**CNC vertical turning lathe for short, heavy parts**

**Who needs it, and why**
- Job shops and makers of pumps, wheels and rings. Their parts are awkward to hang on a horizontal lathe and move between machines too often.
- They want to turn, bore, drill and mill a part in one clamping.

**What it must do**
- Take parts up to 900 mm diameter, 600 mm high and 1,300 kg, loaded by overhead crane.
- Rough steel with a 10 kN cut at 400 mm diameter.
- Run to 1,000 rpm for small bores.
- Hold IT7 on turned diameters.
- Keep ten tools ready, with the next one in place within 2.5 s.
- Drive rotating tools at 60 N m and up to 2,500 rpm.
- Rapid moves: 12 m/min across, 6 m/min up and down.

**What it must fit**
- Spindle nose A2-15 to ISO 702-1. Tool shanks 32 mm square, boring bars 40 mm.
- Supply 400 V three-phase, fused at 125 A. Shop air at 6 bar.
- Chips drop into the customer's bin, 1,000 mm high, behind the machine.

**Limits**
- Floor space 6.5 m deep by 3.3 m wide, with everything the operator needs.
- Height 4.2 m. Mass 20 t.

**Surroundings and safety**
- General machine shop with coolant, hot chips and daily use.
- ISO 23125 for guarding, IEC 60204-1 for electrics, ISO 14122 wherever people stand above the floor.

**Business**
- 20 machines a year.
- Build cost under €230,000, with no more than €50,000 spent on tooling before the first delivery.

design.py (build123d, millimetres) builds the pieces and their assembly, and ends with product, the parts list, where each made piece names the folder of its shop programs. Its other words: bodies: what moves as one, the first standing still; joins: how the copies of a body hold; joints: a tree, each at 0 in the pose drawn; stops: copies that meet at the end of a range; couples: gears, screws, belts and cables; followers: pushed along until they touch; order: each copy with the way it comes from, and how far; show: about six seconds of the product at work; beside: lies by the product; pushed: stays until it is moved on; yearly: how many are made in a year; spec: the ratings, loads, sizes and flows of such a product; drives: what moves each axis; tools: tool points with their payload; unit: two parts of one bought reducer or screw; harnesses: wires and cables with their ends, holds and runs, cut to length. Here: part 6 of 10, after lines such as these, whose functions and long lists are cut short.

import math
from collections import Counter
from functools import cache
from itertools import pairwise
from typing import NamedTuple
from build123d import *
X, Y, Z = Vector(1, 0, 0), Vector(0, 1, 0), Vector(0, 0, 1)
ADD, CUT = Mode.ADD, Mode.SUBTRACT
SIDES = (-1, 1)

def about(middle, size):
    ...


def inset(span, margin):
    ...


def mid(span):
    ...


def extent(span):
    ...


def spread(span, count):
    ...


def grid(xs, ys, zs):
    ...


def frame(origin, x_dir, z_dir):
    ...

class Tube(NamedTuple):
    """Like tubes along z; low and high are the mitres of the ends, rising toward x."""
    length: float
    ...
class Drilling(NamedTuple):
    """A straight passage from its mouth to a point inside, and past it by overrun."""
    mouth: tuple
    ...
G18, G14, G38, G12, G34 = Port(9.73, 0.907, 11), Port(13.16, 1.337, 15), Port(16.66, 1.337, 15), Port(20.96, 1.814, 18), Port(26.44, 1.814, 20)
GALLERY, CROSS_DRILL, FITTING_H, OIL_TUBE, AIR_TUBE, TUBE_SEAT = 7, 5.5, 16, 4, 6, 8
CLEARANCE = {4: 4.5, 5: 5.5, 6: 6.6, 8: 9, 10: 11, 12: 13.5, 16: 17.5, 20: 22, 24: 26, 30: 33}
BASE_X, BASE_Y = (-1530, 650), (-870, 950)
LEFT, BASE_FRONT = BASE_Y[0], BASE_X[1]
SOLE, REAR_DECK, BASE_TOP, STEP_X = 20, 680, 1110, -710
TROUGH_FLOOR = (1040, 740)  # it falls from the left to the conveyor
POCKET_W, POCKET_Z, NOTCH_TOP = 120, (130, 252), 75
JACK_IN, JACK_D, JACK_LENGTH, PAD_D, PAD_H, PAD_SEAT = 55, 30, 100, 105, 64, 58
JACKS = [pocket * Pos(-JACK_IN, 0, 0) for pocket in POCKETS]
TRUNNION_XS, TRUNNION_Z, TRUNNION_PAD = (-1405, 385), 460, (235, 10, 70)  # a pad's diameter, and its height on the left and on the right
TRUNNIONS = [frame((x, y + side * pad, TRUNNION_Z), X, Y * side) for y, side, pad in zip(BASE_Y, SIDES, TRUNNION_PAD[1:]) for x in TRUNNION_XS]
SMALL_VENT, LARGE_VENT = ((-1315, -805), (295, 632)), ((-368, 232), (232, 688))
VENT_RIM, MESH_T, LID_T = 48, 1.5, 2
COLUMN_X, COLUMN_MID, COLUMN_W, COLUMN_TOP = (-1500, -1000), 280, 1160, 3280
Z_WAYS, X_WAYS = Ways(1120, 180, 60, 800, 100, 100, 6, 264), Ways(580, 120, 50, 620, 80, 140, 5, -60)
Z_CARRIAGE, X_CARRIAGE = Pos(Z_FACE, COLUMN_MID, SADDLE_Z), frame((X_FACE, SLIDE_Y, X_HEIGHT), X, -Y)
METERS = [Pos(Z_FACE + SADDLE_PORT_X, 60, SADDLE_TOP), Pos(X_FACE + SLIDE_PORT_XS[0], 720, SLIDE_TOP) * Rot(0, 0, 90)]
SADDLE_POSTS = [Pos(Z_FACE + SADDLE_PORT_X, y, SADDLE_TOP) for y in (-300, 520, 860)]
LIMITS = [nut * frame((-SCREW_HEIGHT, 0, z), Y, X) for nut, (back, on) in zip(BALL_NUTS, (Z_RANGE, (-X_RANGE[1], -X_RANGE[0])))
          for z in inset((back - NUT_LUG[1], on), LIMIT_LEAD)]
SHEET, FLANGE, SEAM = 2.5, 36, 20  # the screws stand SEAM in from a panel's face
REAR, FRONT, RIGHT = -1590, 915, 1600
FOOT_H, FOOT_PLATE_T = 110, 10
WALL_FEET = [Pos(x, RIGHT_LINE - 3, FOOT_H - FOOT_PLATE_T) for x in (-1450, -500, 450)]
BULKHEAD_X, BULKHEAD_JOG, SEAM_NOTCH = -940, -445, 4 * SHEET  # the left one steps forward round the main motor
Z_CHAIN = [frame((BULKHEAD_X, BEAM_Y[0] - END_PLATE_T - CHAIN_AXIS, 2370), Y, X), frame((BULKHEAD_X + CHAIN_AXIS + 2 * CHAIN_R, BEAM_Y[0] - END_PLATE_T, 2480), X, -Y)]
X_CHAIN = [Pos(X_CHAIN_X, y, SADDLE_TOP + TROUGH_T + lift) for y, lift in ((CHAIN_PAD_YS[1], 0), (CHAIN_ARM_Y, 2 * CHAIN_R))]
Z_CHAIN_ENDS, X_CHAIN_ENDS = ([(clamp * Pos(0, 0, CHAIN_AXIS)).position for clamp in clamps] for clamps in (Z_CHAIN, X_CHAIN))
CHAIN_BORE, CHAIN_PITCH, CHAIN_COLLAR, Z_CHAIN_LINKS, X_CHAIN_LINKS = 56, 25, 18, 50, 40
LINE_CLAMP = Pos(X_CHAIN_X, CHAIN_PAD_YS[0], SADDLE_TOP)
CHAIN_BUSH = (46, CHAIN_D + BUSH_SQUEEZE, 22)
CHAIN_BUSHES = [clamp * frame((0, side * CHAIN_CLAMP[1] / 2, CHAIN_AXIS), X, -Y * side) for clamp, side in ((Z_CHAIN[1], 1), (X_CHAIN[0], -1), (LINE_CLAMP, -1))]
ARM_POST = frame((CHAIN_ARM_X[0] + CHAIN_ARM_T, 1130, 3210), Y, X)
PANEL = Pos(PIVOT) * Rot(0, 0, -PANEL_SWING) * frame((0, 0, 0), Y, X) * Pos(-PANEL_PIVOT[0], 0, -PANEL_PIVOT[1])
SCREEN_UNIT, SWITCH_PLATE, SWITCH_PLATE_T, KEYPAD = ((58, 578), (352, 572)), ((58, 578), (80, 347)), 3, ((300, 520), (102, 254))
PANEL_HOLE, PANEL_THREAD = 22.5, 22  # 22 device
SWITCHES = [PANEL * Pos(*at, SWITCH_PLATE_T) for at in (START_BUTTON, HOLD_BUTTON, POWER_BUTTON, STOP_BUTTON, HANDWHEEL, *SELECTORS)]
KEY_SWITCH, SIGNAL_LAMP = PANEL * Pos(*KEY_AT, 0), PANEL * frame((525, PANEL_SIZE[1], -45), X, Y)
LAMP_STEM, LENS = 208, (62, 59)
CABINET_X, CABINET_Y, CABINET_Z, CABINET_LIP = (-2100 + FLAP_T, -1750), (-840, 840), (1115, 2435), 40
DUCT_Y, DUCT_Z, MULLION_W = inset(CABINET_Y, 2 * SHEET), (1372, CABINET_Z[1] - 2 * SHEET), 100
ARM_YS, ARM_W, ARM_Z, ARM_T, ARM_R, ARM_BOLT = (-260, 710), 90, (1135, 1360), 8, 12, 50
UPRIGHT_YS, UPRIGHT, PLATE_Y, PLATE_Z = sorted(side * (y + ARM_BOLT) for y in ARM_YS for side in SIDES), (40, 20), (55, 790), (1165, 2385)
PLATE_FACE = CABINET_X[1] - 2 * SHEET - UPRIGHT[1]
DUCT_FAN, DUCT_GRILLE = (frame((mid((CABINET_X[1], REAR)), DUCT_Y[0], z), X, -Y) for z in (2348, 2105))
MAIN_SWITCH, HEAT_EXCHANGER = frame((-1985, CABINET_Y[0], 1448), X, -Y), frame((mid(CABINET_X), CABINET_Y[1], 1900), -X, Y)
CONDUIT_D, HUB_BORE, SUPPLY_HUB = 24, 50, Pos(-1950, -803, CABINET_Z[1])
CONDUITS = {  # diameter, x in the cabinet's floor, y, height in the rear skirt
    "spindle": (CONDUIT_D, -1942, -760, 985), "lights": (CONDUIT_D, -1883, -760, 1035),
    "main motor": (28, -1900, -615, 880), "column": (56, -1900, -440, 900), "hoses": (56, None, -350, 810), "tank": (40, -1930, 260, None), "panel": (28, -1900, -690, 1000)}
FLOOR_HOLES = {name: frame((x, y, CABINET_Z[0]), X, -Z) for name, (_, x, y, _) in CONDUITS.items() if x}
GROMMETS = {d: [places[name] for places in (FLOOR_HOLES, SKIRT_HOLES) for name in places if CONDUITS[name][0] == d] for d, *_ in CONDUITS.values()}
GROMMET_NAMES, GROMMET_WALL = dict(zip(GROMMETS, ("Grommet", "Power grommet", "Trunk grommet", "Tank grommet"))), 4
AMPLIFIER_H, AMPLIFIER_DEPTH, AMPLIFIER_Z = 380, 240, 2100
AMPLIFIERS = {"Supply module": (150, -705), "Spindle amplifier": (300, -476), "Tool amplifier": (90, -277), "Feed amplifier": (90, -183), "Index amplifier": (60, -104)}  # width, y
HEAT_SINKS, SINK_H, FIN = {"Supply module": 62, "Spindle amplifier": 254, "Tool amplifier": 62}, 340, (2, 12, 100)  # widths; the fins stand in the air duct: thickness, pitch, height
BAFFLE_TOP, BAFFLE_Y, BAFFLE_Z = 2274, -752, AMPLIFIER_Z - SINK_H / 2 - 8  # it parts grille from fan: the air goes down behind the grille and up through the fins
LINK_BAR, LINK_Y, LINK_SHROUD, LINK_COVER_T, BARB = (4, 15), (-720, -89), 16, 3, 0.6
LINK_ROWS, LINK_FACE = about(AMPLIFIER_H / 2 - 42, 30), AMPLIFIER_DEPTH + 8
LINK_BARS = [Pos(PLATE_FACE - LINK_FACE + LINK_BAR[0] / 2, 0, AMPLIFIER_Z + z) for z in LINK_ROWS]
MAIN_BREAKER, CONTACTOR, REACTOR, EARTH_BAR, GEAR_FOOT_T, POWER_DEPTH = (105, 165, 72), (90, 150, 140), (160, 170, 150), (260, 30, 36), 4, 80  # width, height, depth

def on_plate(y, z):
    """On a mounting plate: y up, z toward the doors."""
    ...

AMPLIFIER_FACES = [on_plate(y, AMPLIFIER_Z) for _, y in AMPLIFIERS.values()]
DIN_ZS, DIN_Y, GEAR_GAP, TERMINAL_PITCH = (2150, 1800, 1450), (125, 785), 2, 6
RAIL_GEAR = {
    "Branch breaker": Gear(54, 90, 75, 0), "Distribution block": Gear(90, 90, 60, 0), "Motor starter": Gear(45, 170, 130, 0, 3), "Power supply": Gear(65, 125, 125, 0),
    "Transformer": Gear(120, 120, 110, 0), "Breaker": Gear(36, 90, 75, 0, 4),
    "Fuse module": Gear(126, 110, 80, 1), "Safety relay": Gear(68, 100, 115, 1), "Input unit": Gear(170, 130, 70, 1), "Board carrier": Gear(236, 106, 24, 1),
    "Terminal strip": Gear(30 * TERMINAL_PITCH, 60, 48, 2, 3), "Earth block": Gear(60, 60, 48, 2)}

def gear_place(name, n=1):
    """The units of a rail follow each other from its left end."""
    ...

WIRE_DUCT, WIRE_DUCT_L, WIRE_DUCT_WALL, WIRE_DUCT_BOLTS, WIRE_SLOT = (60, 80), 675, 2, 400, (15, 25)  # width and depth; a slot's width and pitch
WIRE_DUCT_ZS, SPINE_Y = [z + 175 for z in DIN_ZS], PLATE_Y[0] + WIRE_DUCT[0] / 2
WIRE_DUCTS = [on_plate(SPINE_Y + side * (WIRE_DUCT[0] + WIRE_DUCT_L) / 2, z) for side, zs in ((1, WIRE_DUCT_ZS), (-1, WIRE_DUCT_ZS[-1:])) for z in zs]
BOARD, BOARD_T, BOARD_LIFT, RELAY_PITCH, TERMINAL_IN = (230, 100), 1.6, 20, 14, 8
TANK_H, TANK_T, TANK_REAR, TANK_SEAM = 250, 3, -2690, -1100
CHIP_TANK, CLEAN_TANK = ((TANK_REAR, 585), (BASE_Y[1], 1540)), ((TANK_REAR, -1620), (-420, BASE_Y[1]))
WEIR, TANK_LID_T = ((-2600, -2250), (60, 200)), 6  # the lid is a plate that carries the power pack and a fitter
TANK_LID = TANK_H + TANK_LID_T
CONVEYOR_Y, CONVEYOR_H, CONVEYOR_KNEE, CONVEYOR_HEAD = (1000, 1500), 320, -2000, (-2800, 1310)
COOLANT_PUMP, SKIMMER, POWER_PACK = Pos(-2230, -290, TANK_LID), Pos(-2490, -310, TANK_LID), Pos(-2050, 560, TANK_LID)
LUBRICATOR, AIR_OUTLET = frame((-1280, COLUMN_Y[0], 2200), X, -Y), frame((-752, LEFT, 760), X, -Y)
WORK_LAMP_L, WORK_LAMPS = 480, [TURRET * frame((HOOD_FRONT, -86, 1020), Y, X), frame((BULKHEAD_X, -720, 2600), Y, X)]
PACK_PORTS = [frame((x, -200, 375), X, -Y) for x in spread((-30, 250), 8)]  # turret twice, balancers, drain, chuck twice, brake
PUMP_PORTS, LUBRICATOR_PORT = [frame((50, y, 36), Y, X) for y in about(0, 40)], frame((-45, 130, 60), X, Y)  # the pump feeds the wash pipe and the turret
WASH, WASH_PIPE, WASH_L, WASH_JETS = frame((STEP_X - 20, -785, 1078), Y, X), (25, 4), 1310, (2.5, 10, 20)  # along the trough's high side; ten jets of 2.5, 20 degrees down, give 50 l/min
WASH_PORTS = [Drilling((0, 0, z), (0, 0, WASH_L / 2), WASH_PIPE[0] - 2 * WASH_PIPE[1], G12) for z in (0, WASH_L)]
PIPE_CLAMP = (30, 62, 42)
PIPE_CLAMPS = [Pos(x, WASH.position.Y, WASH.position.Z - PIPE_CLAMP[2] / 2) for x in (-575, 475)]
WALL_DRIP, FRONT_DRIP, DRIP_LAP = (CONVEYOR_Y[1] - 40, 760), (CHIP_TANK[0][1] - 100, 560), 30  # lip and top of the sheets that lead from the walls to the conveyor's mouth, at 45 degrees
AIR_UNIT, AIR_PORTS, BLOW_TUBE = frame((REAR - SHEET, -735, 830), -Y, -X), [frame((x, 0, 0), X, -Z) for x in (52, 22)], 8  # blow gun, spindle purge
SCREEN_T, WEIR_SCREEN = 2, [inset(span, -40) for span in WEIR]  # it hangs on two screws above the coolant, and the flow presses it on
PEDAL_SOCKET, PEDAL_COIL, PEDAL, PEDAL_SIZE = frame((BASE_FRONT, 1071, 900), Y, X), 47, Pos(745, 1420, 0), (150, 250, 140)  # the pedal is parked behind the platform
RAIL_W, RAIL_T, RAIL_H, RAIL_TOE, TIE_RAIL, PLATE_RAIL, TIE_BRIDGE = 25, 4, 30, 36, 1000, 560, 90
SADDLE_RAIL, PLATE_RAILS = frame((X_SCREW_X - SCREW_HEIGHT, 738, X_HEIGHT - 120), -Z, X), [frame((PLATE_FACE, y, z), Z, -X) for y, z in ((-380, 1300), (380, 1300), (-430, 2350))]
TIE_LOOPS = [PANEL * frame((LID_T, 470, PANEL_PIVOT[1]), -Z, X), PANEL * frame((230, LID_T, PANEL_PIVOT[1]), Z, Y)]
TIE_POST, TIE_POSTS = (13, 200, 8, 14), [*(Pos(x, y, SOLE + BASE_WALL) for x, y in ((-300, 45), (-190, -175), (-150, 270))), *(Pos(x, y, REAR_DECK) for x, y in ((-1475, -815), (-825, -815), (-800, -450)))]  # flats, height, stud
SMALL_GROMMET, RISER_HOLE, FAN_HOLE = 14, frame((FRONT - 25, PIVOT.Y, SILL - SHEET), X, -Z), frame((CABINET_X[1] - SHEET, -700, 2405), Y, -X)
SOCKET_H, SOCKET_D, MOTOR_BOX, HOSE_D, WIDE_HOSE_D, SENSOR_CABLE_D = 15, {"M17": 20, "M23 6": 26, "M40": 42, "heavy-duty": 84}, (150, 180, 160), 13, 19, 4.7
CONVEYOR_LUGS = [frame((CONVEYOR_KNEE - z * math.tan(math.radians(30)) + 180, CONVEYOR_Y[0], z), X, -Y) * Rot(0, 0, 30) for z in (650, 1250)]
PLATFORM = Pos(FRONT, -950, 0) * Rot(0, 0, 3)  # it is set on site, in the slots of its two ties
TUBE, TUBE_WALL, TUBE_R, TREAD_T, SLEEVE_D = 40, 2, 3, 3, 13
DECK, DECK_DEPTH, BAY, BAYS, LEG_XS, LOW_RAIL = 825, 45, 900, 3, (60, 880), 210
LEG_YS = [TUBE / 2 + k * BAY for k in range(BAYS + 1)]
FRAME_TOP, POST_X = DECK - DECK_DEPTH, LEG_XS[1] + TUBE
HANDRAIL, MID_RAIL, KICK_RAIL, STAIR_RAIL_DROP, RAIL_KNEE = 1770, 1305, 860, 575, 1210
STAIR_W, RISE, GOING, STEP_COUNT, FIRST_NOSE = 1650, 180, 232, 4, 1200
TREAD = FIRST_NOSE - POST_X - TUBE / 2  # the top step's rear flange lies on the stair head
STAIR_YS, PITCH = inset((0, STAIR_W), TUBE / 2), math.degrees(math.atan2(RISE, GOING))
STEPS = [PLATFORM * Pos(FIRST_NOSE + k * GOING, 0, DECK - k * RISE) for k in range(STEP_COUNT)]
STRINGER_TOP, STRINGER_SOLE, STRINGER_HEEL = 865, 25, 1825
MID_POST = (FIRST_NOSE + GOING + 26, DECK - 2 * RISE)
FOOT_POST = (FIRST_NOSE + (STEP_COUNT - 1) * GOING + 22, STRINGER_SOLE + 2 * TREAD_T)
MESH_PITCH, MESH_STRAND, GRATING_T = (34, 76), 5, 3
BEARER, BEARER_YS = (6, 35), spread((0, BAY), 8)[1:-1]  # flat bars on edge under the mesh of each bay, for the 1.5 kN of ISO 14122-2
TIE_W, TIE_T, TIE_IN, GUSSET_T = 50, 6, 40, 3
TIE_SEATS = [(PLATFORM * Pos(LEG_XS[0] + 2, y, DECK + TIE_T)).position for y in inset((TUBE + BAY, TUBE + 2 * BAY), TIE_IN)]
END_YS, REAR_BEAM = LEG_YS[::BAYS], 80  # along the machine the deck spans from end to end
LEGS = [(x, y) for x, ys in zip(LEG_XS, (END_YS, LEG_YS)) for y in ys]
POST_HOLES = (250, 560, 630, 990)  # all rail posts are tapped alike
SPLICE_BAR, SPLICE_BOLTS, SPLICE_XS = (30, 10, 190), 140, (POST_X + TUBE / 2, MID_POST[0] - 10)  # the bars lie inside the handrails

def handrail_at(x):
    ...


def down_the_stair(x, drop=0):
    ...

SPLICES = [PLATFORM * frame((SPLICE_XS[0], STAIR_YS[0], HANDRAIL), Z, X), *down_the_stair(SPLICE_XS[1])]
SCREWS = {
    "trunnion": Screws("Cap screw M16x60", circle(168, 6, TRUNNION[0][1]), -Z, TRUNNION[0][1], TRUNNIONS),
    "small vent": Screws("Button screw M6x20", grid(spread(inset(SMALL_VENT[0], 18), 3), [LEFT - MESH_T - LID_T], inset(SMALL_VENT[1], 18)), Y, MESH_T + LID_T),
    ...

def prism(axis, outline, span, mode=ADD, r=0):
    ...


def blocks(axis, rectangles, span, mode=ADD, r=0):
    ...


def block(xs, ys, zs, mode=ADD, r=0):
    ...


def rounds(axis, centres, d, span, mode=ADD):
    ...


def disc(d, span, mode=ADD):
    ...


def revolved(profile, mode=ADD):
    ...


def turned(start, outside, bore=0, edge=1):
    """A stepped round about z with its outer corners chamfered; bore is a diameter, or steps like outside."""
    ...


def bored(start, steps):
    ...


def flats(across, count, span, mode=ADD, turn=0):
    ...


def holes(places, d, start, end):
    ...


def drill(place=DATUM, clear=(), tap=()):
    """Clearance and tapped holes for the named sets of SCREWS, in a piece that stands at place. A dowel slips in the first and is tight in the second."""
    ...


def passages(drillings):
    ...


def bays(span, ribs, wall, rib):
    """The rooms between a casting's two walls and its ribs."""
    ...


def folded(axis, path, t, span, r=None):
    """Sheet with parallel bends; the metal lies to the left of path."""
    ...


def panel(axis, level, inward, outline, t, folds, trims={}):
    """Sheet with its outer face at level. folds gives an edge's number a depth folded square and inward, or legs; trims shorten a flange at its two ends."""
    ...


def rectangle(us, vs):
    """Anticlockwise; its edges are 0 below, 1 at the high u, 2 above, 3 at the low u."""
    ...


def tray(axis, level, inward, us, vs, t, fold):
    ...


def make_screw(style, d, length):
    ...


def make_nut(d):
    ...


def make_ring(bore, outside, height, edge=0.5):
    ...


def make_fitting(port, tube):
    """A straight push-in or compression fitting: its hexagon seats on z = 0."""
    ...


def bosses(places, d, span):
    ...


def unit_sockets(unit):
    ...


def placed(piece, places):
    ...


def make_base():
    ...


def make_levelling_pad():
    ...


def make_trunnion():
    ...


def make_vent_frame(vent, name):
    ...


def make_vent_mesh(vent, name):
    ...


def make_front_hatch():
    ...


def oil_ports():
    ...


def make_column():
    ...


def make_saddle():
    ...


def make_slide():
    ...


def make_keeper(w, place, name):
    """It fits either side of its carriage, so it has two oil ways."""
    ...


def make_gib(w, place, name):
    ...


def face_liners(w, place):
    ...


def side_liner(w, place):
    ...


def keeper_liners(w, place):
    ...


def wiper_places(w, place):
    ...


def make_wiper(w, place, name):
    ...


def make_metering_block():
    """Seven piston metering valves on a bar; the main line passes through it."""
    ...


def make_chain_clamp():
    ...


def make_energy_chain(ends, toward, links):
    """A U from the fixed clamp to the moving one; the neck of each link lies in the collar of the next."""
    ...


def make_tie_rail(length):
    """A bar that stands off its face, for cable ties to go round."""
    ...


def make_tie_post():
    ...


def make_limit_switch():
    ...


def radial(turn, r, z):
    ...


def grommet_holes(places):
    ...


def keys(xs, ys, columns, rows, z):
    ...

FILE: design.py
def make_switch_plate():
    with BuildPart() as plate:
        block(*SWITCH_PLATE, (0, SWITCH_PLATE_T), r=3)
        block(*(inset(span, 12) for span in KEYPAD), (0, SWITCH_PLATE_T), CUT, 2)
        holes([PANEL.inverse() * place for place in SWITCHES], PANEL_HOLE, 0, SWITCH_PLATE_T)
        drill(PANEL, clear=["switch plate"], tap=["keypad"])
    return plate.part


def make_keypad():
    with BuildPart() as pad:
        block(*KEYPAD, (SWITCH_PLATE_T, SWITCH_PLATE_T + 2), r=3)
        block(*(inset(span, 14) for span in KEYPAD), (-20, SWITCH_PLATE_T))
        keys(*(inset(span, 10) for span in KEYPAD), 9, 6, SWITCH_PLATE_T + 2)
        drill(PANEL, clear=["keypad"])
    return pad.part


def make_panel_device(*front):
    """A button, knob or coupling on a 22 mm barrel; front gives its steps above the panel."""
    with BuildPart() as device:
        turned(-35, [(PANEL_THREAD - 3, -16), (PANEL_THREAD, 0), *front])
    return device.part


def make_panel_nut():
    with BuildPart() as nut:
        flats(27, 6, (-5, 0))
        disc(PANEL_THREAD, (-5, 0), CUT)
    return nut.part


def lens(k):
    return SIGNAL_LAMP * Pos(0, 0, LAMP_STEM + k * LENS[1]) * make_ring(0, *LENS, 2)


# ---- Cabinet

def sink_openings(play=2):
    blocks("x", [(about(AMPLIFIERS[name][1], width + play), about(AMPLIFIER_Z, SINK_H + play)) for name, width in HEAT_SINKS.items()], (PLATE_FACE, CABINET_X[1]), CUT, play)


def make_sink_gasket():
    """It hugs the heat sinks and shuts the cabinet off from the air duct; drawn as the drive plate squeezes it on the back wall."""
    with BuildPart() as gasket:
        block((PLATE_FACE + SHEET, CABINET_X[1] - SHEET), inset(UPRIGHT_YS[:2], UPRIGHT[0] / 2), about(AMPLIFIER_Z, AMPLIFIER_H - 4))
        sink_openings(0)
    return gasket.part


def make_cabinet():
    (mouth, back), (left, right) = CABINET_X, CABINET_Y
    with BuildPart() as cabinet:
        folded("z", [(mouth, left + CABINET_LIP), (mouth, left), (back, left), (back, right), (mouth, right), (mouth, right - CABINET_LIP)], SHEET, inset(CABINET_Z, SHEET))
        holes([MAIN_SWITCH], 30, 0, SHEET)
        holes([FAN_HOLE], SMALL_GROMMET + 2 * GROMMET_WALL, 0, SHEET)
        sink_openings()
        holes([HEAT_EXCHANGER * Pos(0, y, 0) for y in about(0, 560)], 160, 0, SHEET)
        drill(clear=["arm to cabinet", "main switch"], tap=["heat exchanger"])
    return cabinet.part


def cabinet_cap(level, inward):
    panel("z", level, inward, rectangle(CABINET_X, CABINET_Y), SHEET, {3: CABINET_LIP}, {3: (CABINET_LIP, CABINET_LIP)})


def make_cabinet_floor():
    with BuildPart() as floor:
        cabinet_cap(CABINET_Z[0], 1)
        grommet_holes(FLOOR_HOLES)
    return floor.part


def make_cabinet_roof():
    with BuildPart() as roof:
        cabinet_cap(CABINET_Z[1], -1)
        holes([SUPPLY_HUB], HUB_BORE, 0, SHEET)
    return roof.part


def make_supply_hub():
    return make_ring(HUB_BORE, 66, 45, 1)


def make_grommet(d):
    with BuildPart() as grommet:
        turned(-SHEET - 3, [(d + 2 * GROMMET_WALL + 2, -SHEET), (d + 2 * GROMMET_WALL, 0), (d + 4 * GROMMET_WALL, 4)], d)
    return grommet.part


def grommets(name):
    return placed(make_grommet(CONDUITS[name][0]), GROMMETS[CONDUITS[name][0]])


def make_air_duct():
    with BuildPart() as duct:
        tray("x", REAR - SHEET, -1, DUCT_Y, DUCT_Z, SHEET, REAR - SHEET - CABINET_X[1])
        holes([DUCT_FAN], 112, 0, SHEET)
        with Locations(DUCT_GRILLE):
            Box(80, 310, 2 * SHEET, mode=CUT)
        drill(tap=["duct fan", "duct grille"])
    return duct.part


def make_duct_baffle():
    xs, ys = (CABINET_X[1] + 0.5, REAR - 2 * SHEET), inset(DUCT_Y, 2 * SHEET)
    with BuildPart() as baffle:
        folded("x", [(ys[0], BAFFLE_TOP), (BAFFLE_Y, BAFFLE_TOP), (BAFFLE_Y, BAFFLE_Z), (ys[1], BAFFLE_Z)], LID_T, xs)
        blocks("z", [((xs[0] - 10, PLATE_FACE + FIN[2] + 10), about(AMPLIFIERS[name][1], width)) for name, width in HEAT_SINKS.items()], about(BAFFLE_Z, 3 * LID_T), CUT, 4)
    return baffle.part


def make_cabinet_arm():
    with BuildPart() as arm:
        folded("z", [(CABINET_X[1], ARM_W), (CABINET_X[1], 0), (COLUMN_X[0], 0), (COLUMN_X[0], ARM_W)], ARM_T, ARM_Z, ARM_R)
        drill(Pos(0, ARM_YS[0], 0), clear=["arm to column", "arm to cabinet"])
    return arm.part


def make_upright():
    with BuildPart() as bar:
        block((PLATE_FACE + SHEET, CABINET_X[1] - SHEET), about(0, UPRIGHT[0]), inset(CABINET_Z, CABINET_LIP + 2))
        drill(Pos(0, UPRIGHT_YS[1], 0), tap=["arm to cabinet", "mounting plate"])
    return bar.part


def make_mullion():
    face, (left, right) = CABINET_X[0], about(0, MULLION_W)
    with BuildPart() as post:
        folded("z", [(face + 25, right), (face, right), (face, left), (face + 25, left)], SHEET, inset(CABINET_Z, CABINET_LIP))
        blocks("x", [(about(y, 4 * SHEET), about(mid(CABINET_Z), 120)) for y in (left, right)], (face, face + 25), CUT)  # for the latches' cams
    return post.part


def make_mounting_plate(side):
    with BuildPart() as plate:
        blocks("x", [([side * y for y in PLATE_Y], PLATE_Z)], (PLATE_FACE, PLATE_FACE + SHEET), r=5)
        sink_openings()
        drill(clear=["mounting plate"], tap=["amplifier", "din rail", "plate rail", "wire duct", "contactor", "reactor", "earth bar"])
    return plate.part


def amplifier_place(name):
    return AMPLIFIER_FACES[list(AMPLIFIERS).index(name)]


def amplifier(name):
    return amplifier_place(name) * make_amplifier(name)


def make_amplifier(name):
    (width, y), (fin, pitch, height), wall = AMPLIFIERS[name], FIN, PLATE_FACE - CABINET_X[1]
    with BuildPart() as case:
        block(about(0, width), about(0, AMPLIFIER_H + 46), (0, 3))
        block(about(0, width), about(0, AMPLIFIER_H), (3, AMPLIFIER_DEPTH), r=3)
        block(about(0, width), inset(LINK_ROWS, -14), (AMPLIFIER_DEPTH, AMPLIFIER_DEPTH + LINK_SHROUD))  # round the screw terminals of the direct-current link
        blocks("z", [([y - end for end in inset(LINK_Y, -1)], about(row, LINK_BAR[1] + 1)) for row in LINK_ROWS], (LINK_FACE - LINK_BAR[0], AMPLIFIER_DEPTH + LINK_SHROUD), CUT)
        if sink := HEAT_SINKS.get(name):
            block(about(0, sink), about(0, SINK_H), (wall, 0))
            blocks("z", [(about(x, fin), about(0, SINK_H)) for x in spread(about(0, sink - fin), sink // pitch + 1)], (wall - height, wall))
        drill(amplifier_place(name), clear=["amplifier"], tap=["link bar", "link cover"])
    return case.part


def make_link_bar():
    with BuildPart() as bar:
        block(about(0, LINK_BAR[0]), LINK_Y, about(0, LINK_BAR[1]))
        drill(LINK_BARS[0], clear=["link bar"])
    return bar.part


def make_link_cover():
    """It shuts the shrouds over both link bars."""
    back = PLATE_FACE - AMPLIFIER_DEPTH - LINK_SHROUD
    with BuildPart() as cover:
        blocks("x", [(inset(LINK_Y, -12), [AMPLIFIER_Z + z for z in inset(LINK_ROWS, -14)])], (back - LINK_COVER_T, back), r=4)
        drill(clear=["link cover"])
    return cover.part


def gear_foot(width, height, name):
    block(about(0, width), about(0, height), (0, GEAR_FOOT_T), r=4)
    drill(SCREWS[name].frames[0], clear=[name])


def make_main_contactor():
    width, height, depth = CONTACTOR
    with BuildPart() as case:
        gear_foot(width, height + 36, "contactor")
        blocks("x", [(about(0, height), (GEAR_FOOT_T, 0.75 * depth)), (about(0, 0.55 * height), (GEAR_FOOT_T, depth))], about(0, width))
        rounds("z", [(x, y) for x in spread(about(0, 48), 3) for y in about(0, height - 30)], 14, (0.75 * depth - 8, depth), CUT)  # terminal screws
    return case.part

def make_line_reactor():
    width, height, depth = REACTOR
    core = about(POWER_DEPTH, 70)
    with BuildPart() as reactor:
        gear_foot(width, height + 36, "reactor")
        blocks("x", [((side * (height / 2 - 36), side * height / 2), (GEAR_FOOT_T, core[1])) for side in SIDES], about(0, width - 16))  # yokes in their frames
        blocks("y", [(about(x, 50), (2 * POWER_DEPTH - depth, depth)) for x in spread(about(0, width - 50), 3)], about(0, height - 72), r=14)  # coils
    return reactor.part


def make_earth_bar():
    width, height, depth = EARTH_BAR
    with BuildPart() as bar:
        gear_foot(width + 36, height, "earth bar")
        block(about(0, width), about(0, height), (GEAR_FOOT_T, depth))
        rounds("z", [(x, 0) for x in spread(about(0, width - 24), 12)], 11, (depth, depth + 4))  # clamp screws
    return bar.part


def make_earth_tab():
    with BuildPart() as tab:
        block(about(0, 30), about(0, 16), (0, 1.5), r=3)
        block(about(0, 0.8), about(0, 6.3), (0, 11))  # flat tab DIN 46244, 6.3 x 0.8
    return tab.part


def make_wire_duct(length, openings=()):
    """A slotted duct along x, in one with its lid, which has holes over the screws. openings: the x and side at which its fingers are broken out."""
    (width, depth), (slot, pitch) = WIRE_DUCT, WIRE_SLOT
    count = length // pitch
    with BuildPart() as duct:
        block(about(0, length), about(0, width), (0, depth))
        block(about(0, length), about(0, width - 2 * WIRE_DUCT_WALL), (WIRE_DUCT_WALL, depth - WIRE_DUCT_WALL), CUT)
        blocks("z", [(about(x, slot), about(0, width)) for x in spread(about(0, (count - 1) * pitch), count)], (8, depth - 8), CUT)
        for x, side in openings:
            block(about(x, width), (0, side * width), (8, depth - 8), CUT)
        rounds("z", [(x, 0) for x in about(0, WIRE_DUCT_BOLTS)], 12, (depth - WIRE_DUCT_WALL, depth), CUT)
        drill(WIRE_DUCTS[0], clear=["wire duct"])
    return duct.part


def make_spine_duct():
    levels = [z - WIRE_DUCT_ZS[1] for z in WIRE_DUCT_ZS]
    return make_wire_duct(2 * levels[0] + WIRE_DUCT[0], [*((x, 1) for x in levels), *((x, -1) for x in levels[::2])])


def make_din_rail():
    with BuildPart() as rail:  # 35 x 7.5
        folded("x", [(-17.5, 6.5), (-13.5, 6.5), (-13.5, 0), (13.5, 0), (13.5, 6.5), (17.5, 6.5)], 1, about(0, extent(DIN_Y)))
        drill(on_plate(mid(DIN_Y), DIN_ZS[0]), clear=["din rail"])
    return rail.part


def rail_seat(width):
    blocks("x", [(about(0, 35), (6.5, 7.5)), (about(0, 34), (0, 6.5))], about(0, width), CUT)


def make_rail_gear(name):
    width, height, depth, *_ = RAIL_GEAR[name]
    poles = width // (TERMINAL_PITCH if height <= 60 else 15)
    with BuildPart() as case:
        blocks("x", [(about(0, height), (4.5, 0.7 * depth)), (about(0, 0.55 * height), (4.5, depth))], about(0, width))
        rounds("z", [(x, y) for x in spread(about(0, width - width / poles), poles) for y in about(0, 0.8 * height)], 0.6 * width / poles, (0.7 * depth - 4, depth), CUT)  # terminal screws
        if name.endswith(("reaker", "starter")):
            block(about(0, width - 8), (2, 10), (depth, depth + 9), r=2)  # its toggle
        rail_seat(width)
    return case.part


def rail_gear(name):
    return placed(make_rail_gear(name), [gear_place(name, k + 1) for k in range(RAIL_GEAR[name].count)])


def make_board_carrier():
    width, height, depth, *_ = RAIL_GEAR["Board carrier"]
    across, top = about(0, BOARD[1]), BOARD_LIFT + BOARD_T
    with BuildPart() as carrier:
        block(about(0, width), about(0, height), (4.5, depth))
        blocks("x", [(inset(across, 3), (BOARD_LIFT - 8, BOARD_LIFT)), (across, (BOARD_LIFT, top))], about(0, BOARD[0]), CUT)
        prism("x", [*((y, top) for y in inset(across, BARB)), *((y, depth) for y in across[::-1])], about(0, BOARD[0]), CUT)  # the barbs lead the board in
        rail_seat(width)
    return carrier.part


def make_relay_board():
    with BuildPart() as board:
        block(*(about(0, size) for size in BOARD), (0, BOARD_T))
    return board.part


def make_duct_fan():
    with BuildPart() as fan:
        block(about(0, 120), about(0, 120), (0, 6), r=6)
        disc(110, (-38, 0))
        with BuildSketch(Plane.XY.offset(-38)):
            with PolarLocations(36, 7):
                SlotOverall(36, 17, rotation=35)
        extrude(amount=44, mode=CUT)
        drill(DUCT_FAN, clear=["duct fan"])
    return fan.part


def make_duct_grille():
    with BuildPart() as grille:
        block(about(0, 115), about(0, 346), (0, 6), r=4)
        blocks("z", [(about(0, 76), about(y, 7)) for y in spread(about(0, 297), 28)], (0, 6), CUT)
        drill(DUCT_GRILLE, clear=["duct grille"])
    return grille.part


def make_main_switch():
    with BuildPart() as switch:
        block(about(0, 108), about(0, 108), (0, 6), r=14)
        disc(80, (6, 20))
        bored(0, [(10.1, 7.9), (40.2, 14.1), (20.1, 20)])
        drill(MAIN_SWITCH, clear=["main switch"])
    return switch.part


def make_switch_handle():
    with BuildPart() as handle:
        turned(-20, [(10, 8), (40, 14), (20, 21)], edge=0)
        block(about(0, 20), about(0, 90), (20.1, 42), r=8)
    return handle.part


def make_main_breaker():
    width, height, depth = MAIN_BREAKER
    with BuildPart() as case:
        block(about(0, width), about(0, height), (-SHEET - depth, -SHEET), r=3)
        disc(10.1, (-20.1, 0), CUT)
        drill(MAIN_SWITCH, tap=["main switch"])
    return case.part


def make_heat_exchanger():
    with BuildPart() as case:
        block(about(0, 240), about(0, 860), (0, 3))
        block(about(0, 240), about(0, 800), (3, 110), r=8)
        blocks("z", [(about(0, 180), about(side * y, 10)) for side in SIDES for y in spread((200, 360), 9)], (104, 110), CUT)
        drill(HEAT_EXCHANGER, clear=["heat exchanger"])
    return case.part


# ---- Coolant, chips, oil, air and light

def tank_section(span):
    return [(span[0], TANK_H), (span[0], 0), (span[1], 0), (span[1], TANK_H)]


def make_weir_screen():
    span = (BASE_Y[1] + TANK_T, BASE_Y[1] + TANK_T + SCREEN_T)
    with BuildPart() as screen:
        blocks("y", [WEIR_SCREEN], span, r=5)
        blocks("y", [(about(x, 1), WEIR[1]) for x in spread(inset(WEIR[0], 10), 67)], span, CUT)
        drill(clear=["weir screen"])
    return screen.part


def make_chip_tank():
    with BuildPart() as tank:
        folded("x", tank_section(CHIP_TANK[1]), TANK_T, (TANK_REAR + TANK_T, TANK_SEAM))
        blocks("y", [WEIR], about(BASE_Y[1], 2 * TANK_T), CUT, 15)
        drill(tap=["weir screen"])
    return tank.part


def make_chip_trough():
    with BuildPart() as trough:
        folded("x", tank_section(CHIP_TANK[1]), TANK_T, (TANK_SEAM, CHIP_TANK[0][1] - TANK_T))
        drill(clear=["chip tank"])
    return trough.part


def make_chip_tank_end():
    with BuildPart() as plate:
        blocks("x", [(CHIP_TANK[1], (0, TANK_H))], about(0, TANK_T), r=2 * TANK_T)
    return plate.part


def make_clean_tank():
    first, last = ((x, TANK_H) for x in inset(CLEAN_TANK[0], 32))
    with BuildPart() as tank:
        folded("y", [first, *tank_section(CLEAN_TANK[0]), last], TANK_T, (CLEAN_TANK[1][0] + TANK_T, CLEAN_TANK[1][1]))
        drill(tap=["tank lid"])
    return tank.part


def make_clean_tank_end():
    with BuildPart() as plate:
        blocks("y", [(CLEAN_TANK[0], (0, TANK_H))], (CLEAN_TANK[1][0], CLEAN_TANK[1][0] + TANK_T), r=2 * TANK_T)
    return plate.part


def make_tank_lid():
    with BuildPart() as lid:
        block(*CLEAN_TANK, (TANK_H, TANK_LID), r=6)
        holes([COOLANT_PUMP, SKIMMER], 130, 0, TANK_LID_T)
        drill(clear=["tank lid"], tap=["coolant pump", "skimmer", "power pack"])
    return lid.part


def make_chip_chute():
    wall, top = BASE_Y[1], TROUGH_FLOOR[1] - 5
    with BuildPart() as chute:
        folded("x", [(wall + 90, top - 65), (wall, top), (wall, top - 125)], LID_T, (STEP_X + 20, BASE_FRONT - 65))
        drill(clear=["chute"])
    return chute.part


def make_wall_drip_sheet():
    wall, (lip, top) = RIGHT - SHEET, WALL_DRIP
    with BuildPart() as sheet:
        folded("x", [(lip, top - wall + lip), (wall, top), (wall, top + DRIP_LAP)], LID_T, (BULKHEAD_X - 150, CHIP_TANK[0][1] + 3))
    return sheet.part


def make_front_drip_sheet():
    wall, (lip, top) = BASE_FRONT - SHEET, FRONT_DRIP
    with BuildPart() as sheet:
        folded("y", [(lip, top - wall + lip), (wall, top), (wall, top + DRIP_LAP)], LID_T, inset((BASE_Y[1], RIGHT - SHEET), 2 * SHEET))
        with Locations(Pos(lip, BASE_Y[1], top - wall + lip) * Rot(Y=45)):  # a notch round the trunnion's pad
            Box(2 * DRIP_LAP, 2 * (TRUNNION_PAD[2] + 2 * SHEET), 2 * DRIP_LAP, mode=CUT)
    return sheet.part


def wash_jets():
    d, count, dip = WASH_JETS
    return [Drilling(radial(Rot(0, 0, -dip), WASH_PIPE[0] / 2, z), (0, 0, z), d) for z in spread((85, WASH_L - 37), count)]


def make_wash_pipe():
    with BuildPart() as pipe:
        disc(WASH_PIPE[0], (0, WASH_L))
        passages(WASH_PORTS + wash_jets())
    return pipe.part


def make_pipe_clamp():
    length, width, height = PIPE_CLAMP
    with BuildPart() as clamp:
        block(about(0, length), about(0, width), (0, height), r=4)
        rounds("x", [(0, height / 2)], WASH_PIPE[0], about(0, length), CUT)
        drill(PIPE_CLAMPS[0], clear=["pipe clamp"])
    return clamp.part


def make_conveyor():
    (head_x, head_z), front, run = CONVEYOR_HEAD, CHIP_TANK[0][1] - 20, math.tan(math.radians(30))
    under, over = about(head_z, CONVEYOR_H)
    crest, throat = CONVEYOR_KNEE - under * run, CONVEYOR_H * run
    with BuildPart() as casing:
        prism("y", [(front, TANK_T), (front, CONVEYOR_H), (CONVEYOR_KNEE + throat, CONVEYOR_H), (crest + throat, over), (head_x - 180, over),
                    (head_x - 180, under), (crest, under), (CONVEYOR_KNEE, TANK_T)], CONVEYOR_Y, r=40)
        block((STEP_X, front - 60), inset(CONVEYOR_Y, 20), (CONVEYOR_H - 110, CONVEYOR_H), CUT)
        rounds("y", [(x, CONVEYOR_H - 110) for x in spread((STEP_X + 40, front - 100), 18)], 14, inset(CONVEYOR_Y, 20))  # hinges of the slat belt
        block(about(head_x - 20, 240), inset(CONVEYOR_Y, 20), (under, over - 20), CUT)  # discharge
        blocks("y", [(about(head_x, 150), about(head_z, 170))], (CONVEYOR_Y[1], CONVEYOR_Y[1] + 130), r=15)  # gear motor
        rounds("z", [(head_x, CONVEYOR_Y[1] + 68)], 120, (head_z, head_z + 290))
        rounds("y", [CONVEYOR_HEAD], 35.1, (CONVEYOR_Y[0] + 5, CONVEYOR_Y[1] + 100), CUT)
        unit_sockets("Conveyor-1")
        add(placed(make_tie_rail(TIE_BRIDGE), CONVEYOR_LUGS))
    return casing.part


def make_conveyor_shaft():
    with BuildPart() as shaft:
        rounds("y", [(0, 0)], 35, (CONVEYOR_Y[0] + 5.1, CONVEYOR_Y[1] + 99.9))
        for y in inset(CONVEYOR_Y, 45):
            prism("y", [Vector(85 - k % 2 * 18, 0).rotate(Axis.Z, 22.5 * k) for k in range(16)], about(y, 12))
    return shaft.part


def make_coolant_pump():
    with BuildPart() as pump:
        turned(-220, [(120, 0), (100, 60), (145, 230), (150, 270)], edge=5)
        block(about(0, 170), about(0, 170), (0, 12), r=15)
        block(about(0, 80), (60, 115), (110, 200), r=6)
        bosses(PUMP_PORTS, WIDE_HOSE_D + 7, (-20, 45))
        unit_sockets("Coolant pump-1")
        drill(COOLANT_PUMP, clear=["coolant pump"])
    return pump.part


def make_skimmer():
    with BuildPart() as skimmer:
        block(about(0, 336), about(0, 160), (0, 3))
        block(about(0, 284), about(0, 160), (3, 185), r=6)
        block(about(0, 100), about(0, 60), (-200, 0))  # its belt
        blocks("y", [(about(0, 240), (150, 265))], about(-50, 20), r=40)
        blocks("y", [(about(0, 200), (185, 245))], about(-50, 20), CUT, 20)  # carrying handle
        unit_sockets("Skimmer-1")
        drill(SKIMMER, clear=["skimmer"])
    return skimmer.part


def make_power_pack():
    with BuildPart() as pack:
        block(about(0, 720), about(0, 500), (0, 5))
        block(about(0, 650), about(0, 500), (5, 330), r=10)
        rounds("z", [(-170, 90)], 220, (330, 720))  # pump motor
        rounds("z", [(200, 140)], 170, (330, 780))  # accumulator
        rounds("z", [(-230, -160)], 80, (330, 400))  # filler and breather
        block((-60, 280), (-200, -80), (330, 420))  # manifold
        blocks("z", [(about(x, 46), (-240, -40)) for x in spread((-20, 240), 4)], (420, 550), r=5)  # reducing and solenoid valves, NG6
        bosses(PACK_PORTS, HOSE_D + 7, (0, FITTING_H))
        unit_sockets("Power pack-1")
        drill(POWER_PACK, clear=["power pack"])
    return pack.part


def make_lubricator():
    with BuildPart() as pump:
        block(about(0, 214), (50, 110), (0, 3))
        blocks("y", [(about(0, 165), (0, 135))], (-130, 50), r=14)
        blocks("y", [(about(0, 150), (0, 120))], (50, 130), r=8)
        bosses([LUBRICATOR_PORT], 12, (0, FITTING_H))
        unit_sockets("Lubricator-1")
        drill(LUBRICATOR, clear=["lubricator"])
    return pump.part


def make_lamp_holder():
    with BuildPart() as holder:
        block(about(0, 36), about(0, WORK_LAMP_L + 44), (0, 4))
        for y in about(0, WORK_LAMP_L - 70):
            rounds("y", [(0, 36)], 68, about(y, 70))
        rounds("y", [(0, 36)], 60, about(0, WORK_LAMP_L - 110), CUT)
        drill(WORK_LAMPS[0], clear=["work lamp"])
    return holder.part


def make_lamp_tube():
    with BuildPart() as tube:
        rounds("y", [(0, 36)], 60, about(0, WORK_LAMP_L - 110))
    return tube.part


def make_air_hose():
    """It hangs from its coupling in one loop, with the blow gun at its end."""
    course = [(0, 0, 25), (0, 0, 85), (-150, -170, 45), (-250, -410, 25), (-160, -410, 25), (-50, -250, 25), (18, -135, 25), (18, -115, 25)]
    with BuildPart() as hose:
        with BuildLine():
            FilletPolyline(*course, radius=32)
        with BuildSketch(Plane.XY.offset(course[0][2])):
            Circle(7)
        sweep()
        with Locations(course[-1]):
            Box(22, 90, 26, align=(Align.CENTER, Align.MIN, Align.CENTER))
    return hose.part


def make_air_coupling():
    with BuildPart() as coupling:
        add(make_panel_device((30, 10), (26, 40)))
        disc(14, (25, 40), CUT)
    return coupling.part


def make_air_unit():
    """Lockable dump valve with the plug for shop air, filter regulator with its gauge, and the fine regulator of the spindle's purge."""
    with BuildPart() as unit:
        block(about(0, 140), (-25, 88), (0, 3), r=5)
        block(about(0, 140), about(0, 50), (3, 58), r=4)
        rounds("y", [(-48, 30)], 30, (25, 55))
        rounds("y", [(-48, 30)], 12, (-60, -25))
        rounds("y", [(0, 30), (48, 30)], 42, (-125, -25))
        rounds("y", [(0, 30), (48, 30)], 34, (25, 62))
        disc(42, (58, 80))
        bosses(AIR_PORTS, 14, (0, FITTING_H))
        drill(AIR_UNIT, clear=["air unit"])
    return unit.part


def make_pedal():
    width, length, height = PEDAL_SIZE
    back, mouth = about(0, length)
    with BuildPart() as pedal:
        prism("x", [(back, 0), (mouth, 0), (mouth, height), (back + 70, height), (back, height / 2)], about(0, width), r=5)
        blocks("y", [(about(0, width - 8), (8, height - 4))], (back + 70, mouth), CUT, 12)
        prism("x", [(back + 70, 8), (mouth - 20, 8), (mouth - 20, 26), (back + 70, 50)], about(0, 80))  # the treadle, under its hood
    return pedal.part


# ---- Platform

def posts(top, places):
    return Tube(top - FOOT_H, [PLATFORM * Pos(x, y, FOOT_H) for x, y in places])


def rails_x(span, ys, zs, high=0, bolts=""):
    return Tube(extent(span), [PLATFORM * frame((span[0], y, z), Z, X) for z in zs for y in ys], 0, high, bolts)


def cross_rails():
    low, top = (rails_x(inset(LEG_XS, TUBE / 2), ys, [z]) for ys, z in ((END_YS, LOW_RAIL), (LEG_YS, FRAME_TOP - TUBE / 2)))
    return low._replace(places=low.places + top.places)


def rails_y(length, xs, ys, zs):
    return Tube(length, [PLATFORM * frame(at, Z, Y) for at in grid(xs, ys, zs)])


def rails_down(span, drop, low, high, bolts=""):
    return Tube(extent(span) / math.cos(math.radians(PITCH)), down_the_stair(span[0], drop), low, high, bolts)


def stair_posts(foot, top, mitre, bolts):
    return Tube(top - foot[1], [PLATFORM * Pos(foot[0], y, foot[1]) for y in STAIR_YS], 0, mitre, bolts)


TUBES = {
    "Leg": posts(FRAME_TOP, LEGS[1:]),
    "Rail post": posts(HANDRAIL - TUBE / 2, [LEGS[0], *((POST_X, y) for y in (*STAIR_YS, LEG_YS[-1]))]),
    "Cross rail": cross_rails(),
    "Rear beam": rails_y(extent(END_YS) - TUBE, LEG_XS[:1], [TUBE], [FRAME_TOP - REAR_BEAM / 2])._replace(deep=REAR_BEAM),
    "Bay rail": rails_y(BAY - TUBE, LEG_XS[1:], [y + TUBE / 2 for y in LEG_YS[:-1]], (LOW_RAIL, FRAME_TOP - TUBE / 2)),
    "Side rail": rails_x(inset((LEG_XS[0], POST_X), TUBE / 2), LEG_YS[:1], (KICK_RAIL, MID_RAIL)),
    "Front rail": rails_y(LEG_YS[-1] - TUBE / 2 - STAIR_W, [POST_X], [STAIR_W], (STRINGER_TOP + TUBE / 2, MID_RAIL)),
    "Front handrail": rails_y(LEG_YS[-1] + TUBE / 2 - STAIR_W, [POST_X], [STAIR_W], [HANDRAIL]),
    "Stair head": rails_y(STAIR_W - 2 * TUBE, [POST_X], [TUBE], [DECK - TUBE / 2]),
    "Near handrail": rails_x((LEG_XS[0] - TUBE / 2, SPLICE_XS[0]), STAIR_YS[:1], [HANDRAIL], 0, "splice"),
    "Landing handrail": rails_x((SPLICE_XS[0], RAIL_KNEE), STAIR_YS[:1], [HANDRAIL], PITCH / 2, "splice"),
    "Far handrail": rails_x((POST_X - TUBE / 2, RAIL_KNEE), STAIR_YS[1:], [HANDRAIL], PITCH / 2),
    "Knee rail": rails_down((RAIL_KNEE, SPLICE_XS[1]), 0, -PITCH / 2, 0, "splice"),
    "Stair handrail": rails_down((SPLICE_XS[1], FOOT_POST[0]), 0, 0, 45 - PITCH / 2, "splice"),
    "Landing rail": rails_x(inset((POST_X, MID_POST[0]), TUBE / 2), STAIR_YS, [MID_RAIL]),
    "Stair rail": rails_down(inset((MID_POST[0], FOOT_POST[0]), TUBE / 2), STAIR_RAIL_DROP, -PITCH, -PITCH),
    "Mid post": stair_posts(MID_POST, handrail_at(MID_POST[0]) - TUBE / 2 / math.cos(math.radians(PITCH)), -PITCH, "near mid post"),
    "Foot post": stair_posts(FOOT_POST, handrail_at(FOOT_POST[0]), 45 - PITCH / 2, "near foot post")}


def make_tube(name):
    length, places, low, high, bolts, deep = TUBES[name]
    deep = deep or TUBE
    ends = [[(x, z + x * math.tan(math.radians(mitre))) for x in (-deep, deep)] for z, mitre in ((0, low), (length, high))]
    with BuildPart() as tube:
        block(about(0, deep), about(0, TUBE), (-TUBE, length + TUBE), r=TUBE_R)
        block(about(0, deep - 2 * TUBE_WALL), about(0, TUBE - 2 * TUBE_WALL), (-TUBE, length + TUBE), CUT, TUBE_R - TUBE_WALL)
        prism("y", ends[0] + ends[1][::-1], (-TUBE, TUBE), Mode.INTERSECT)
        if name in ("Near handrail", "Far handrail"):
            drill(places[0], tap=["handrail"])
        if name == "Stair head":
            drill(places[0], tap=["top step"])
        if name == "Rail post":
            rounds("y", [(0, z - FOOT_H) for z in POST_HOLES], SCREWS["post"].d, (-TUBE, TUBE), CUT)
        if bolts == "splice":
            drill(places[0], clear=[bolts])
        elif bolts:
            holes([places[0].inverse() * seat for seat in SCREWS[bolts].places], SLEEVE_D + 0.25, 0, SCREWS[bolts].grip)
    return tube.part


def tubes(name):
    return placed(make_tube(name), TUBES[name].places)


def make_splice_bar():
    (width, thick, length), face = SPLICE_BAR, TUBE / 2 - TUBE_WALL
    with BuildPart() as bar:
        block(about(0, width), (face - thick, face), about(0, length))
        drill(SPLICES[0], tap=["splice"])
    return bar.part


def sleeve_places():
    return [seat * Pos(0, 0, -s.grip) for name, s in SCREWS.items() if name.endswith(" post") for seat in s.places]


def make_foot_plate():
    with BuildPart() as plate:
        block(about(0, TUBE), about(0, TUBE), (0, FOOT_PLATE_T), r=3)
        disc(16, (0, FOOT_PLATE_T), CUT)
    return plate.part


def make_levelling_foot():
    floor = FOOT_PLATE_T - FOOT_H
    with BuildPart() as foot:
        revolved([(0, floor), (35, floor), (35, floor + 6), (12, floor + 20), (8, floor + 20), (8, 35), (0, 35)])
        flats(22, 6, (floor + 20, floor + 30))
    return foot.part


def foot_places():
    return WALL_FEET + [PLATFORM * Pos(x, y, FOOT_H - FOOT_PLATE_T) for x, y in LEGS]


def make_grating(xs, ys):
    """Expanded metal."""
    (across, along), open_part = MESH_PITCH, 0.5 - MESH_STRAND / MESH_PITCH[0] / 2
    columns, rows = int(2 * extent(xs) / across) - 1, int(2 * extent(ys) / along) - 1
    centres = [(mid(xs) + (i - (columns - 1) / 2) * across / 2, mid(ys) + (j - (rows - 1) / 2) * along / 2) for i in range(columns) for j in range(i % 2, rows, 2)]
    diamonds = [Wire.make_polygon([(x + u * across * open_part, y + v * along * open_part) for u, v in ((1, 0), (0, 1), (-1, 0), (0, -1))]) for x, y in centres]
    with BuildPart() as grating:
        extrude(Face(Wire.make_polygon(rectangle(xs, ys)), diamonds), GRATING_T, -Z)
    return grating.part


def deck_area():
    return (LEG_XS[0] + 4 - TUBE / 2, LEG_XS[1] + TUBE / 2), (0.5, BAY - 0.5)


def deck_places(z):
    return [PLATFORM * Pos(0, y + TUBE / 2, z) for y in LEG_YS[:-1]]


def make_deck_grating():
    xs, ys = deck_area()
    with BuildPart() as grating:
        add(make_grating(inset(xs, 26), inset(ys, 26)))
        blocks("z", [(inset(xs, TREAD_T), about(y, BEARER[0])) for y in BEARER_YS], (-GRATING_T - BEARER[1], -GRATING_T))
    return grating.part


def make_deck_panel():
    with BuildPart() as deck:
        tray("z", 0, -1, *deck_area(), TREAD_T, DECK_DEPTH)
        block(*(inset(span, 34) for span in deck_area()), (-TREAD_T, 0), CUT, 5)
        for y in inset((0, BAY), TIE_IN):
            rounds("z", [(LEG_XS[0] + 2, y)], SCREWS["tie to deck"].d, (-TREAD_T, 0), CUT)
    return deck.part


def make_step():
    with BuildPart() as step:
        panel("z", 0, -1, rectangle((-TREAD, 0), (0, STAIR_W)), TREAD_T, {0: 70, 1: [(90, RISE - TREAD_T), (-90, 44)], 2: 70, 3: 40})
        blocks("z", [((-182, -22), ys) for ys in bays((0, STAIR_W), spread((0, STAIR_W), 5)[1:-1], 45, 22)], (-TREAD_T, 0), CUT, 4)
        blocks("z", [((-TREAD_T, 50), about(y, 2 * TUBE + 24)) for y in (0, STAIR_W)], (-RISE, 3 * TREAD_T - RISE), CUT)  # for the posts
        drill(STEPS[1], clear=["near step", "far step", "riser"])
        drill(STEPS[1], tap=["riser"])
        drill(STEPS[0], clear=["top step"])
    return step.part


def make_near_stringer():
    head, toe, slope = POST_X + 4, FOOT_POST[0] + TUBE / 2 + 2, RISE / GOING
    outline = [(head, STRINGER_SOLE + (STRINGER_HEEL - head) * slope), (STRINGER_HEEL, STRINGER_SOLE), (toe, STRINGER_SOLE),
               (toe, STRINGER_TOP - (toe - RAIL_KNEE) * slope), (RAIL_KNEE, STRINGER_TOP), (head, STRINGER_TOP)]
    with BuildPart() as stringer:
        panel("y", -TREAD_T, 1, outline, TREAD_T, {1: TUBE + 2 * TREAD_T, 3: 26, 4: 26}, {3: (60, 0), 4: (0, 20)})
        with Locations(Pos(MID_POST[0], 0, STRINGER_TOP - (MID_POST[0] - RAIL_KNEE) * slope) * Rot(0, PITCH, 0)):  # the post passes through the flange
            Box(70, 60, 4 * TREAD_T, mode=CUT)
        drill(PLATFORM, clear=["near step", "near mid post", "near foot post"])
    return stringer.part


def make_far_stringer():
    with BuildPart() as stringer:
        add(make_near_stringer())
        mirror(about=Plane.XZ, mode=Mode.REPLACE)
    return stringer.part


def make_stair_pad():
    with BuildPart() as pad:
        block((0, 100), about(0, TUBE - 2), (0, STRINGER_SOLE), r=4)
    return pad.part


def make_gusset():
    with BuildPart() as gusset:
        prism("y", [(0, 0), (95, 0), (95, 10), (10, 125), (0, 125)], about(0, GUSSET_T))
    return gusset.part


def make_platform_tie():
    reach = [seat.X for seat in TIE_SEATS]
    with BuildPart() as tie:
        folded("y", [(BASE_FRONT, DECK + 80), (BASE_FRONT, DECK), (max(reach) + 18, DECK)], TIE_T, about(0, TIE_W))
        with BuildSketch(Plane.XY.offset(DECK)):
            SlotCenterPoint((mid(reach), 0), (max(reach), 0), CLEARANCE[6])
        extrude(amount=TIE_T, mode=CUT)
        drill(Pos(0, TIE_SEATS[0].Y, 0), clear=["tie to base"])
    return tie.part


if __name__ == "__main__":
    assembly = Compound(children=[
        make_base(),  # Base-1
        *placed(make_levelling_pad(), JACKS),  # Levelling pad
        *placed(make_screw("Hex", JACK_D, JACK_LENGTH), [jack * Pos(0, 0, PAD_SEAT + JACK_LENGTH) for jack in JACKS]),  # Jack screw
        *placed(make_nut(JACK_D), [jack * Pos(0, 0, POCKET_Z[0]) for jack in JACKS]),  # Nut M30
        *placed(make_trunnion(), TRUNNIONS),  # Trunnion
        make_vent_frame(SMALL_VENT, "small vent"),  # Small vent frame-1
        make_vent_frame(LARGE_VENT, "large vent"),  # Large vent frame-1
        make_vent_mesh(SMALL_VENT, "small vent"),  # Small vent mesh-1
        make_vent_mesh(LARGE_VENT, "large vent"),  # Large vent mesh-1
        make_front_hatch(),  # Front hatch-1
        make_column(),  # Column-1
        make_saddle(),  # Saddle-1
        X_CARRIAGE * make_slide(),  # Slide-1
        *placed(make_keeper(Z_WAYS, Z_CARRIAGE, "Z keeper"), [Z_CARRIAGE, Z_CARRIAGE * Rot(180, 0, 0)]),  # Z keeper
        *placed(make_keeper(X_WAYS, X_CARRIAGE, "X keeper"), [X_CARRIAGE, X_CARRIAGE * Rot(180, 0, 0)]),  # X keeper
        Z_CARRIAGE * make_gib(Z_WAYS, Z_CARRIAGE, "Z gib"),  # Z gib-1
        X_CARRIAGE * make_gib(X_WAYS, X_CARRIAGE, "X gib"),  # X gib-1
        *face_liners(Z_WAYS, Z_CARRIAGE),  # Z face liner
        *face_liners(X_WAYS, X_CARRIAGE),  # X face liner
        side_liner(Z_WAYS, Z_CARRIAGE),  # Z side liner-1
        side_liner(X_WAYS, X_CARRIAGE),  # X side liner-1
        *keeper_liners(Z_WAYS, Z_CARRIAGE),  # Z keeper liner
        *keeper_liners(X_WAYS, X_CARRIAGE),  # X keeper liner
        *placed(make_wiper(Z_WAYS, Z_CARRIAGE, "Z wiper"), wiper_places(Z_WAYS, Z_CARRIAGE)),  # Z wiper
        *placed(make_wiper(X_WAYS, X_CARRIAGE, "X wiper"), wiper_places(X_WAYS, X_CARRIAGE)),  # X wiper
        *placed(make_metering_block(), METERS),  # Metering block
        *placed(make_fitting(G18, OIL_TUBE), oil_ports()),  # Oil fitting
        *placed(make_limit_switch(), LIMITS),  # Limit switch
        *placed(make_chain_clamp(), [*Z_CHAIN, *X_CHAIN, LINE_CLAMP]),  # Chain clamp
        *placed(make_ring(*CHAIN_BUSH), CHAIN_BUSHES),  # Chain bush
        make_energy_chain(Z_CHAIN_ENDS, -Z, Z_CHAIN_LINKS),  # Z energy chain-1
        make_energy_chain(X_CHAIN_ENDS, Y, X_CHAIN_LINKS),  # X energy chain-1
        *placed(make_tie_rail(TIE_RAIL), SCREWS["tie rail"].frames),  # Tie rail
        *placed(make_tie_rail(PLATE_RAIL), PLATE_RAILS),  # Plate rail

        *placed(make_tie_rail(TIE_BRIDGE), [*SCREWS["tie bridge"].frames, *TIE_LOOPS]),  # Tie bridge
        *placed(make_tie_post(), [*TIE_POSTS, *SADDLE_POSTS, ARM_POST]),  # Tie post
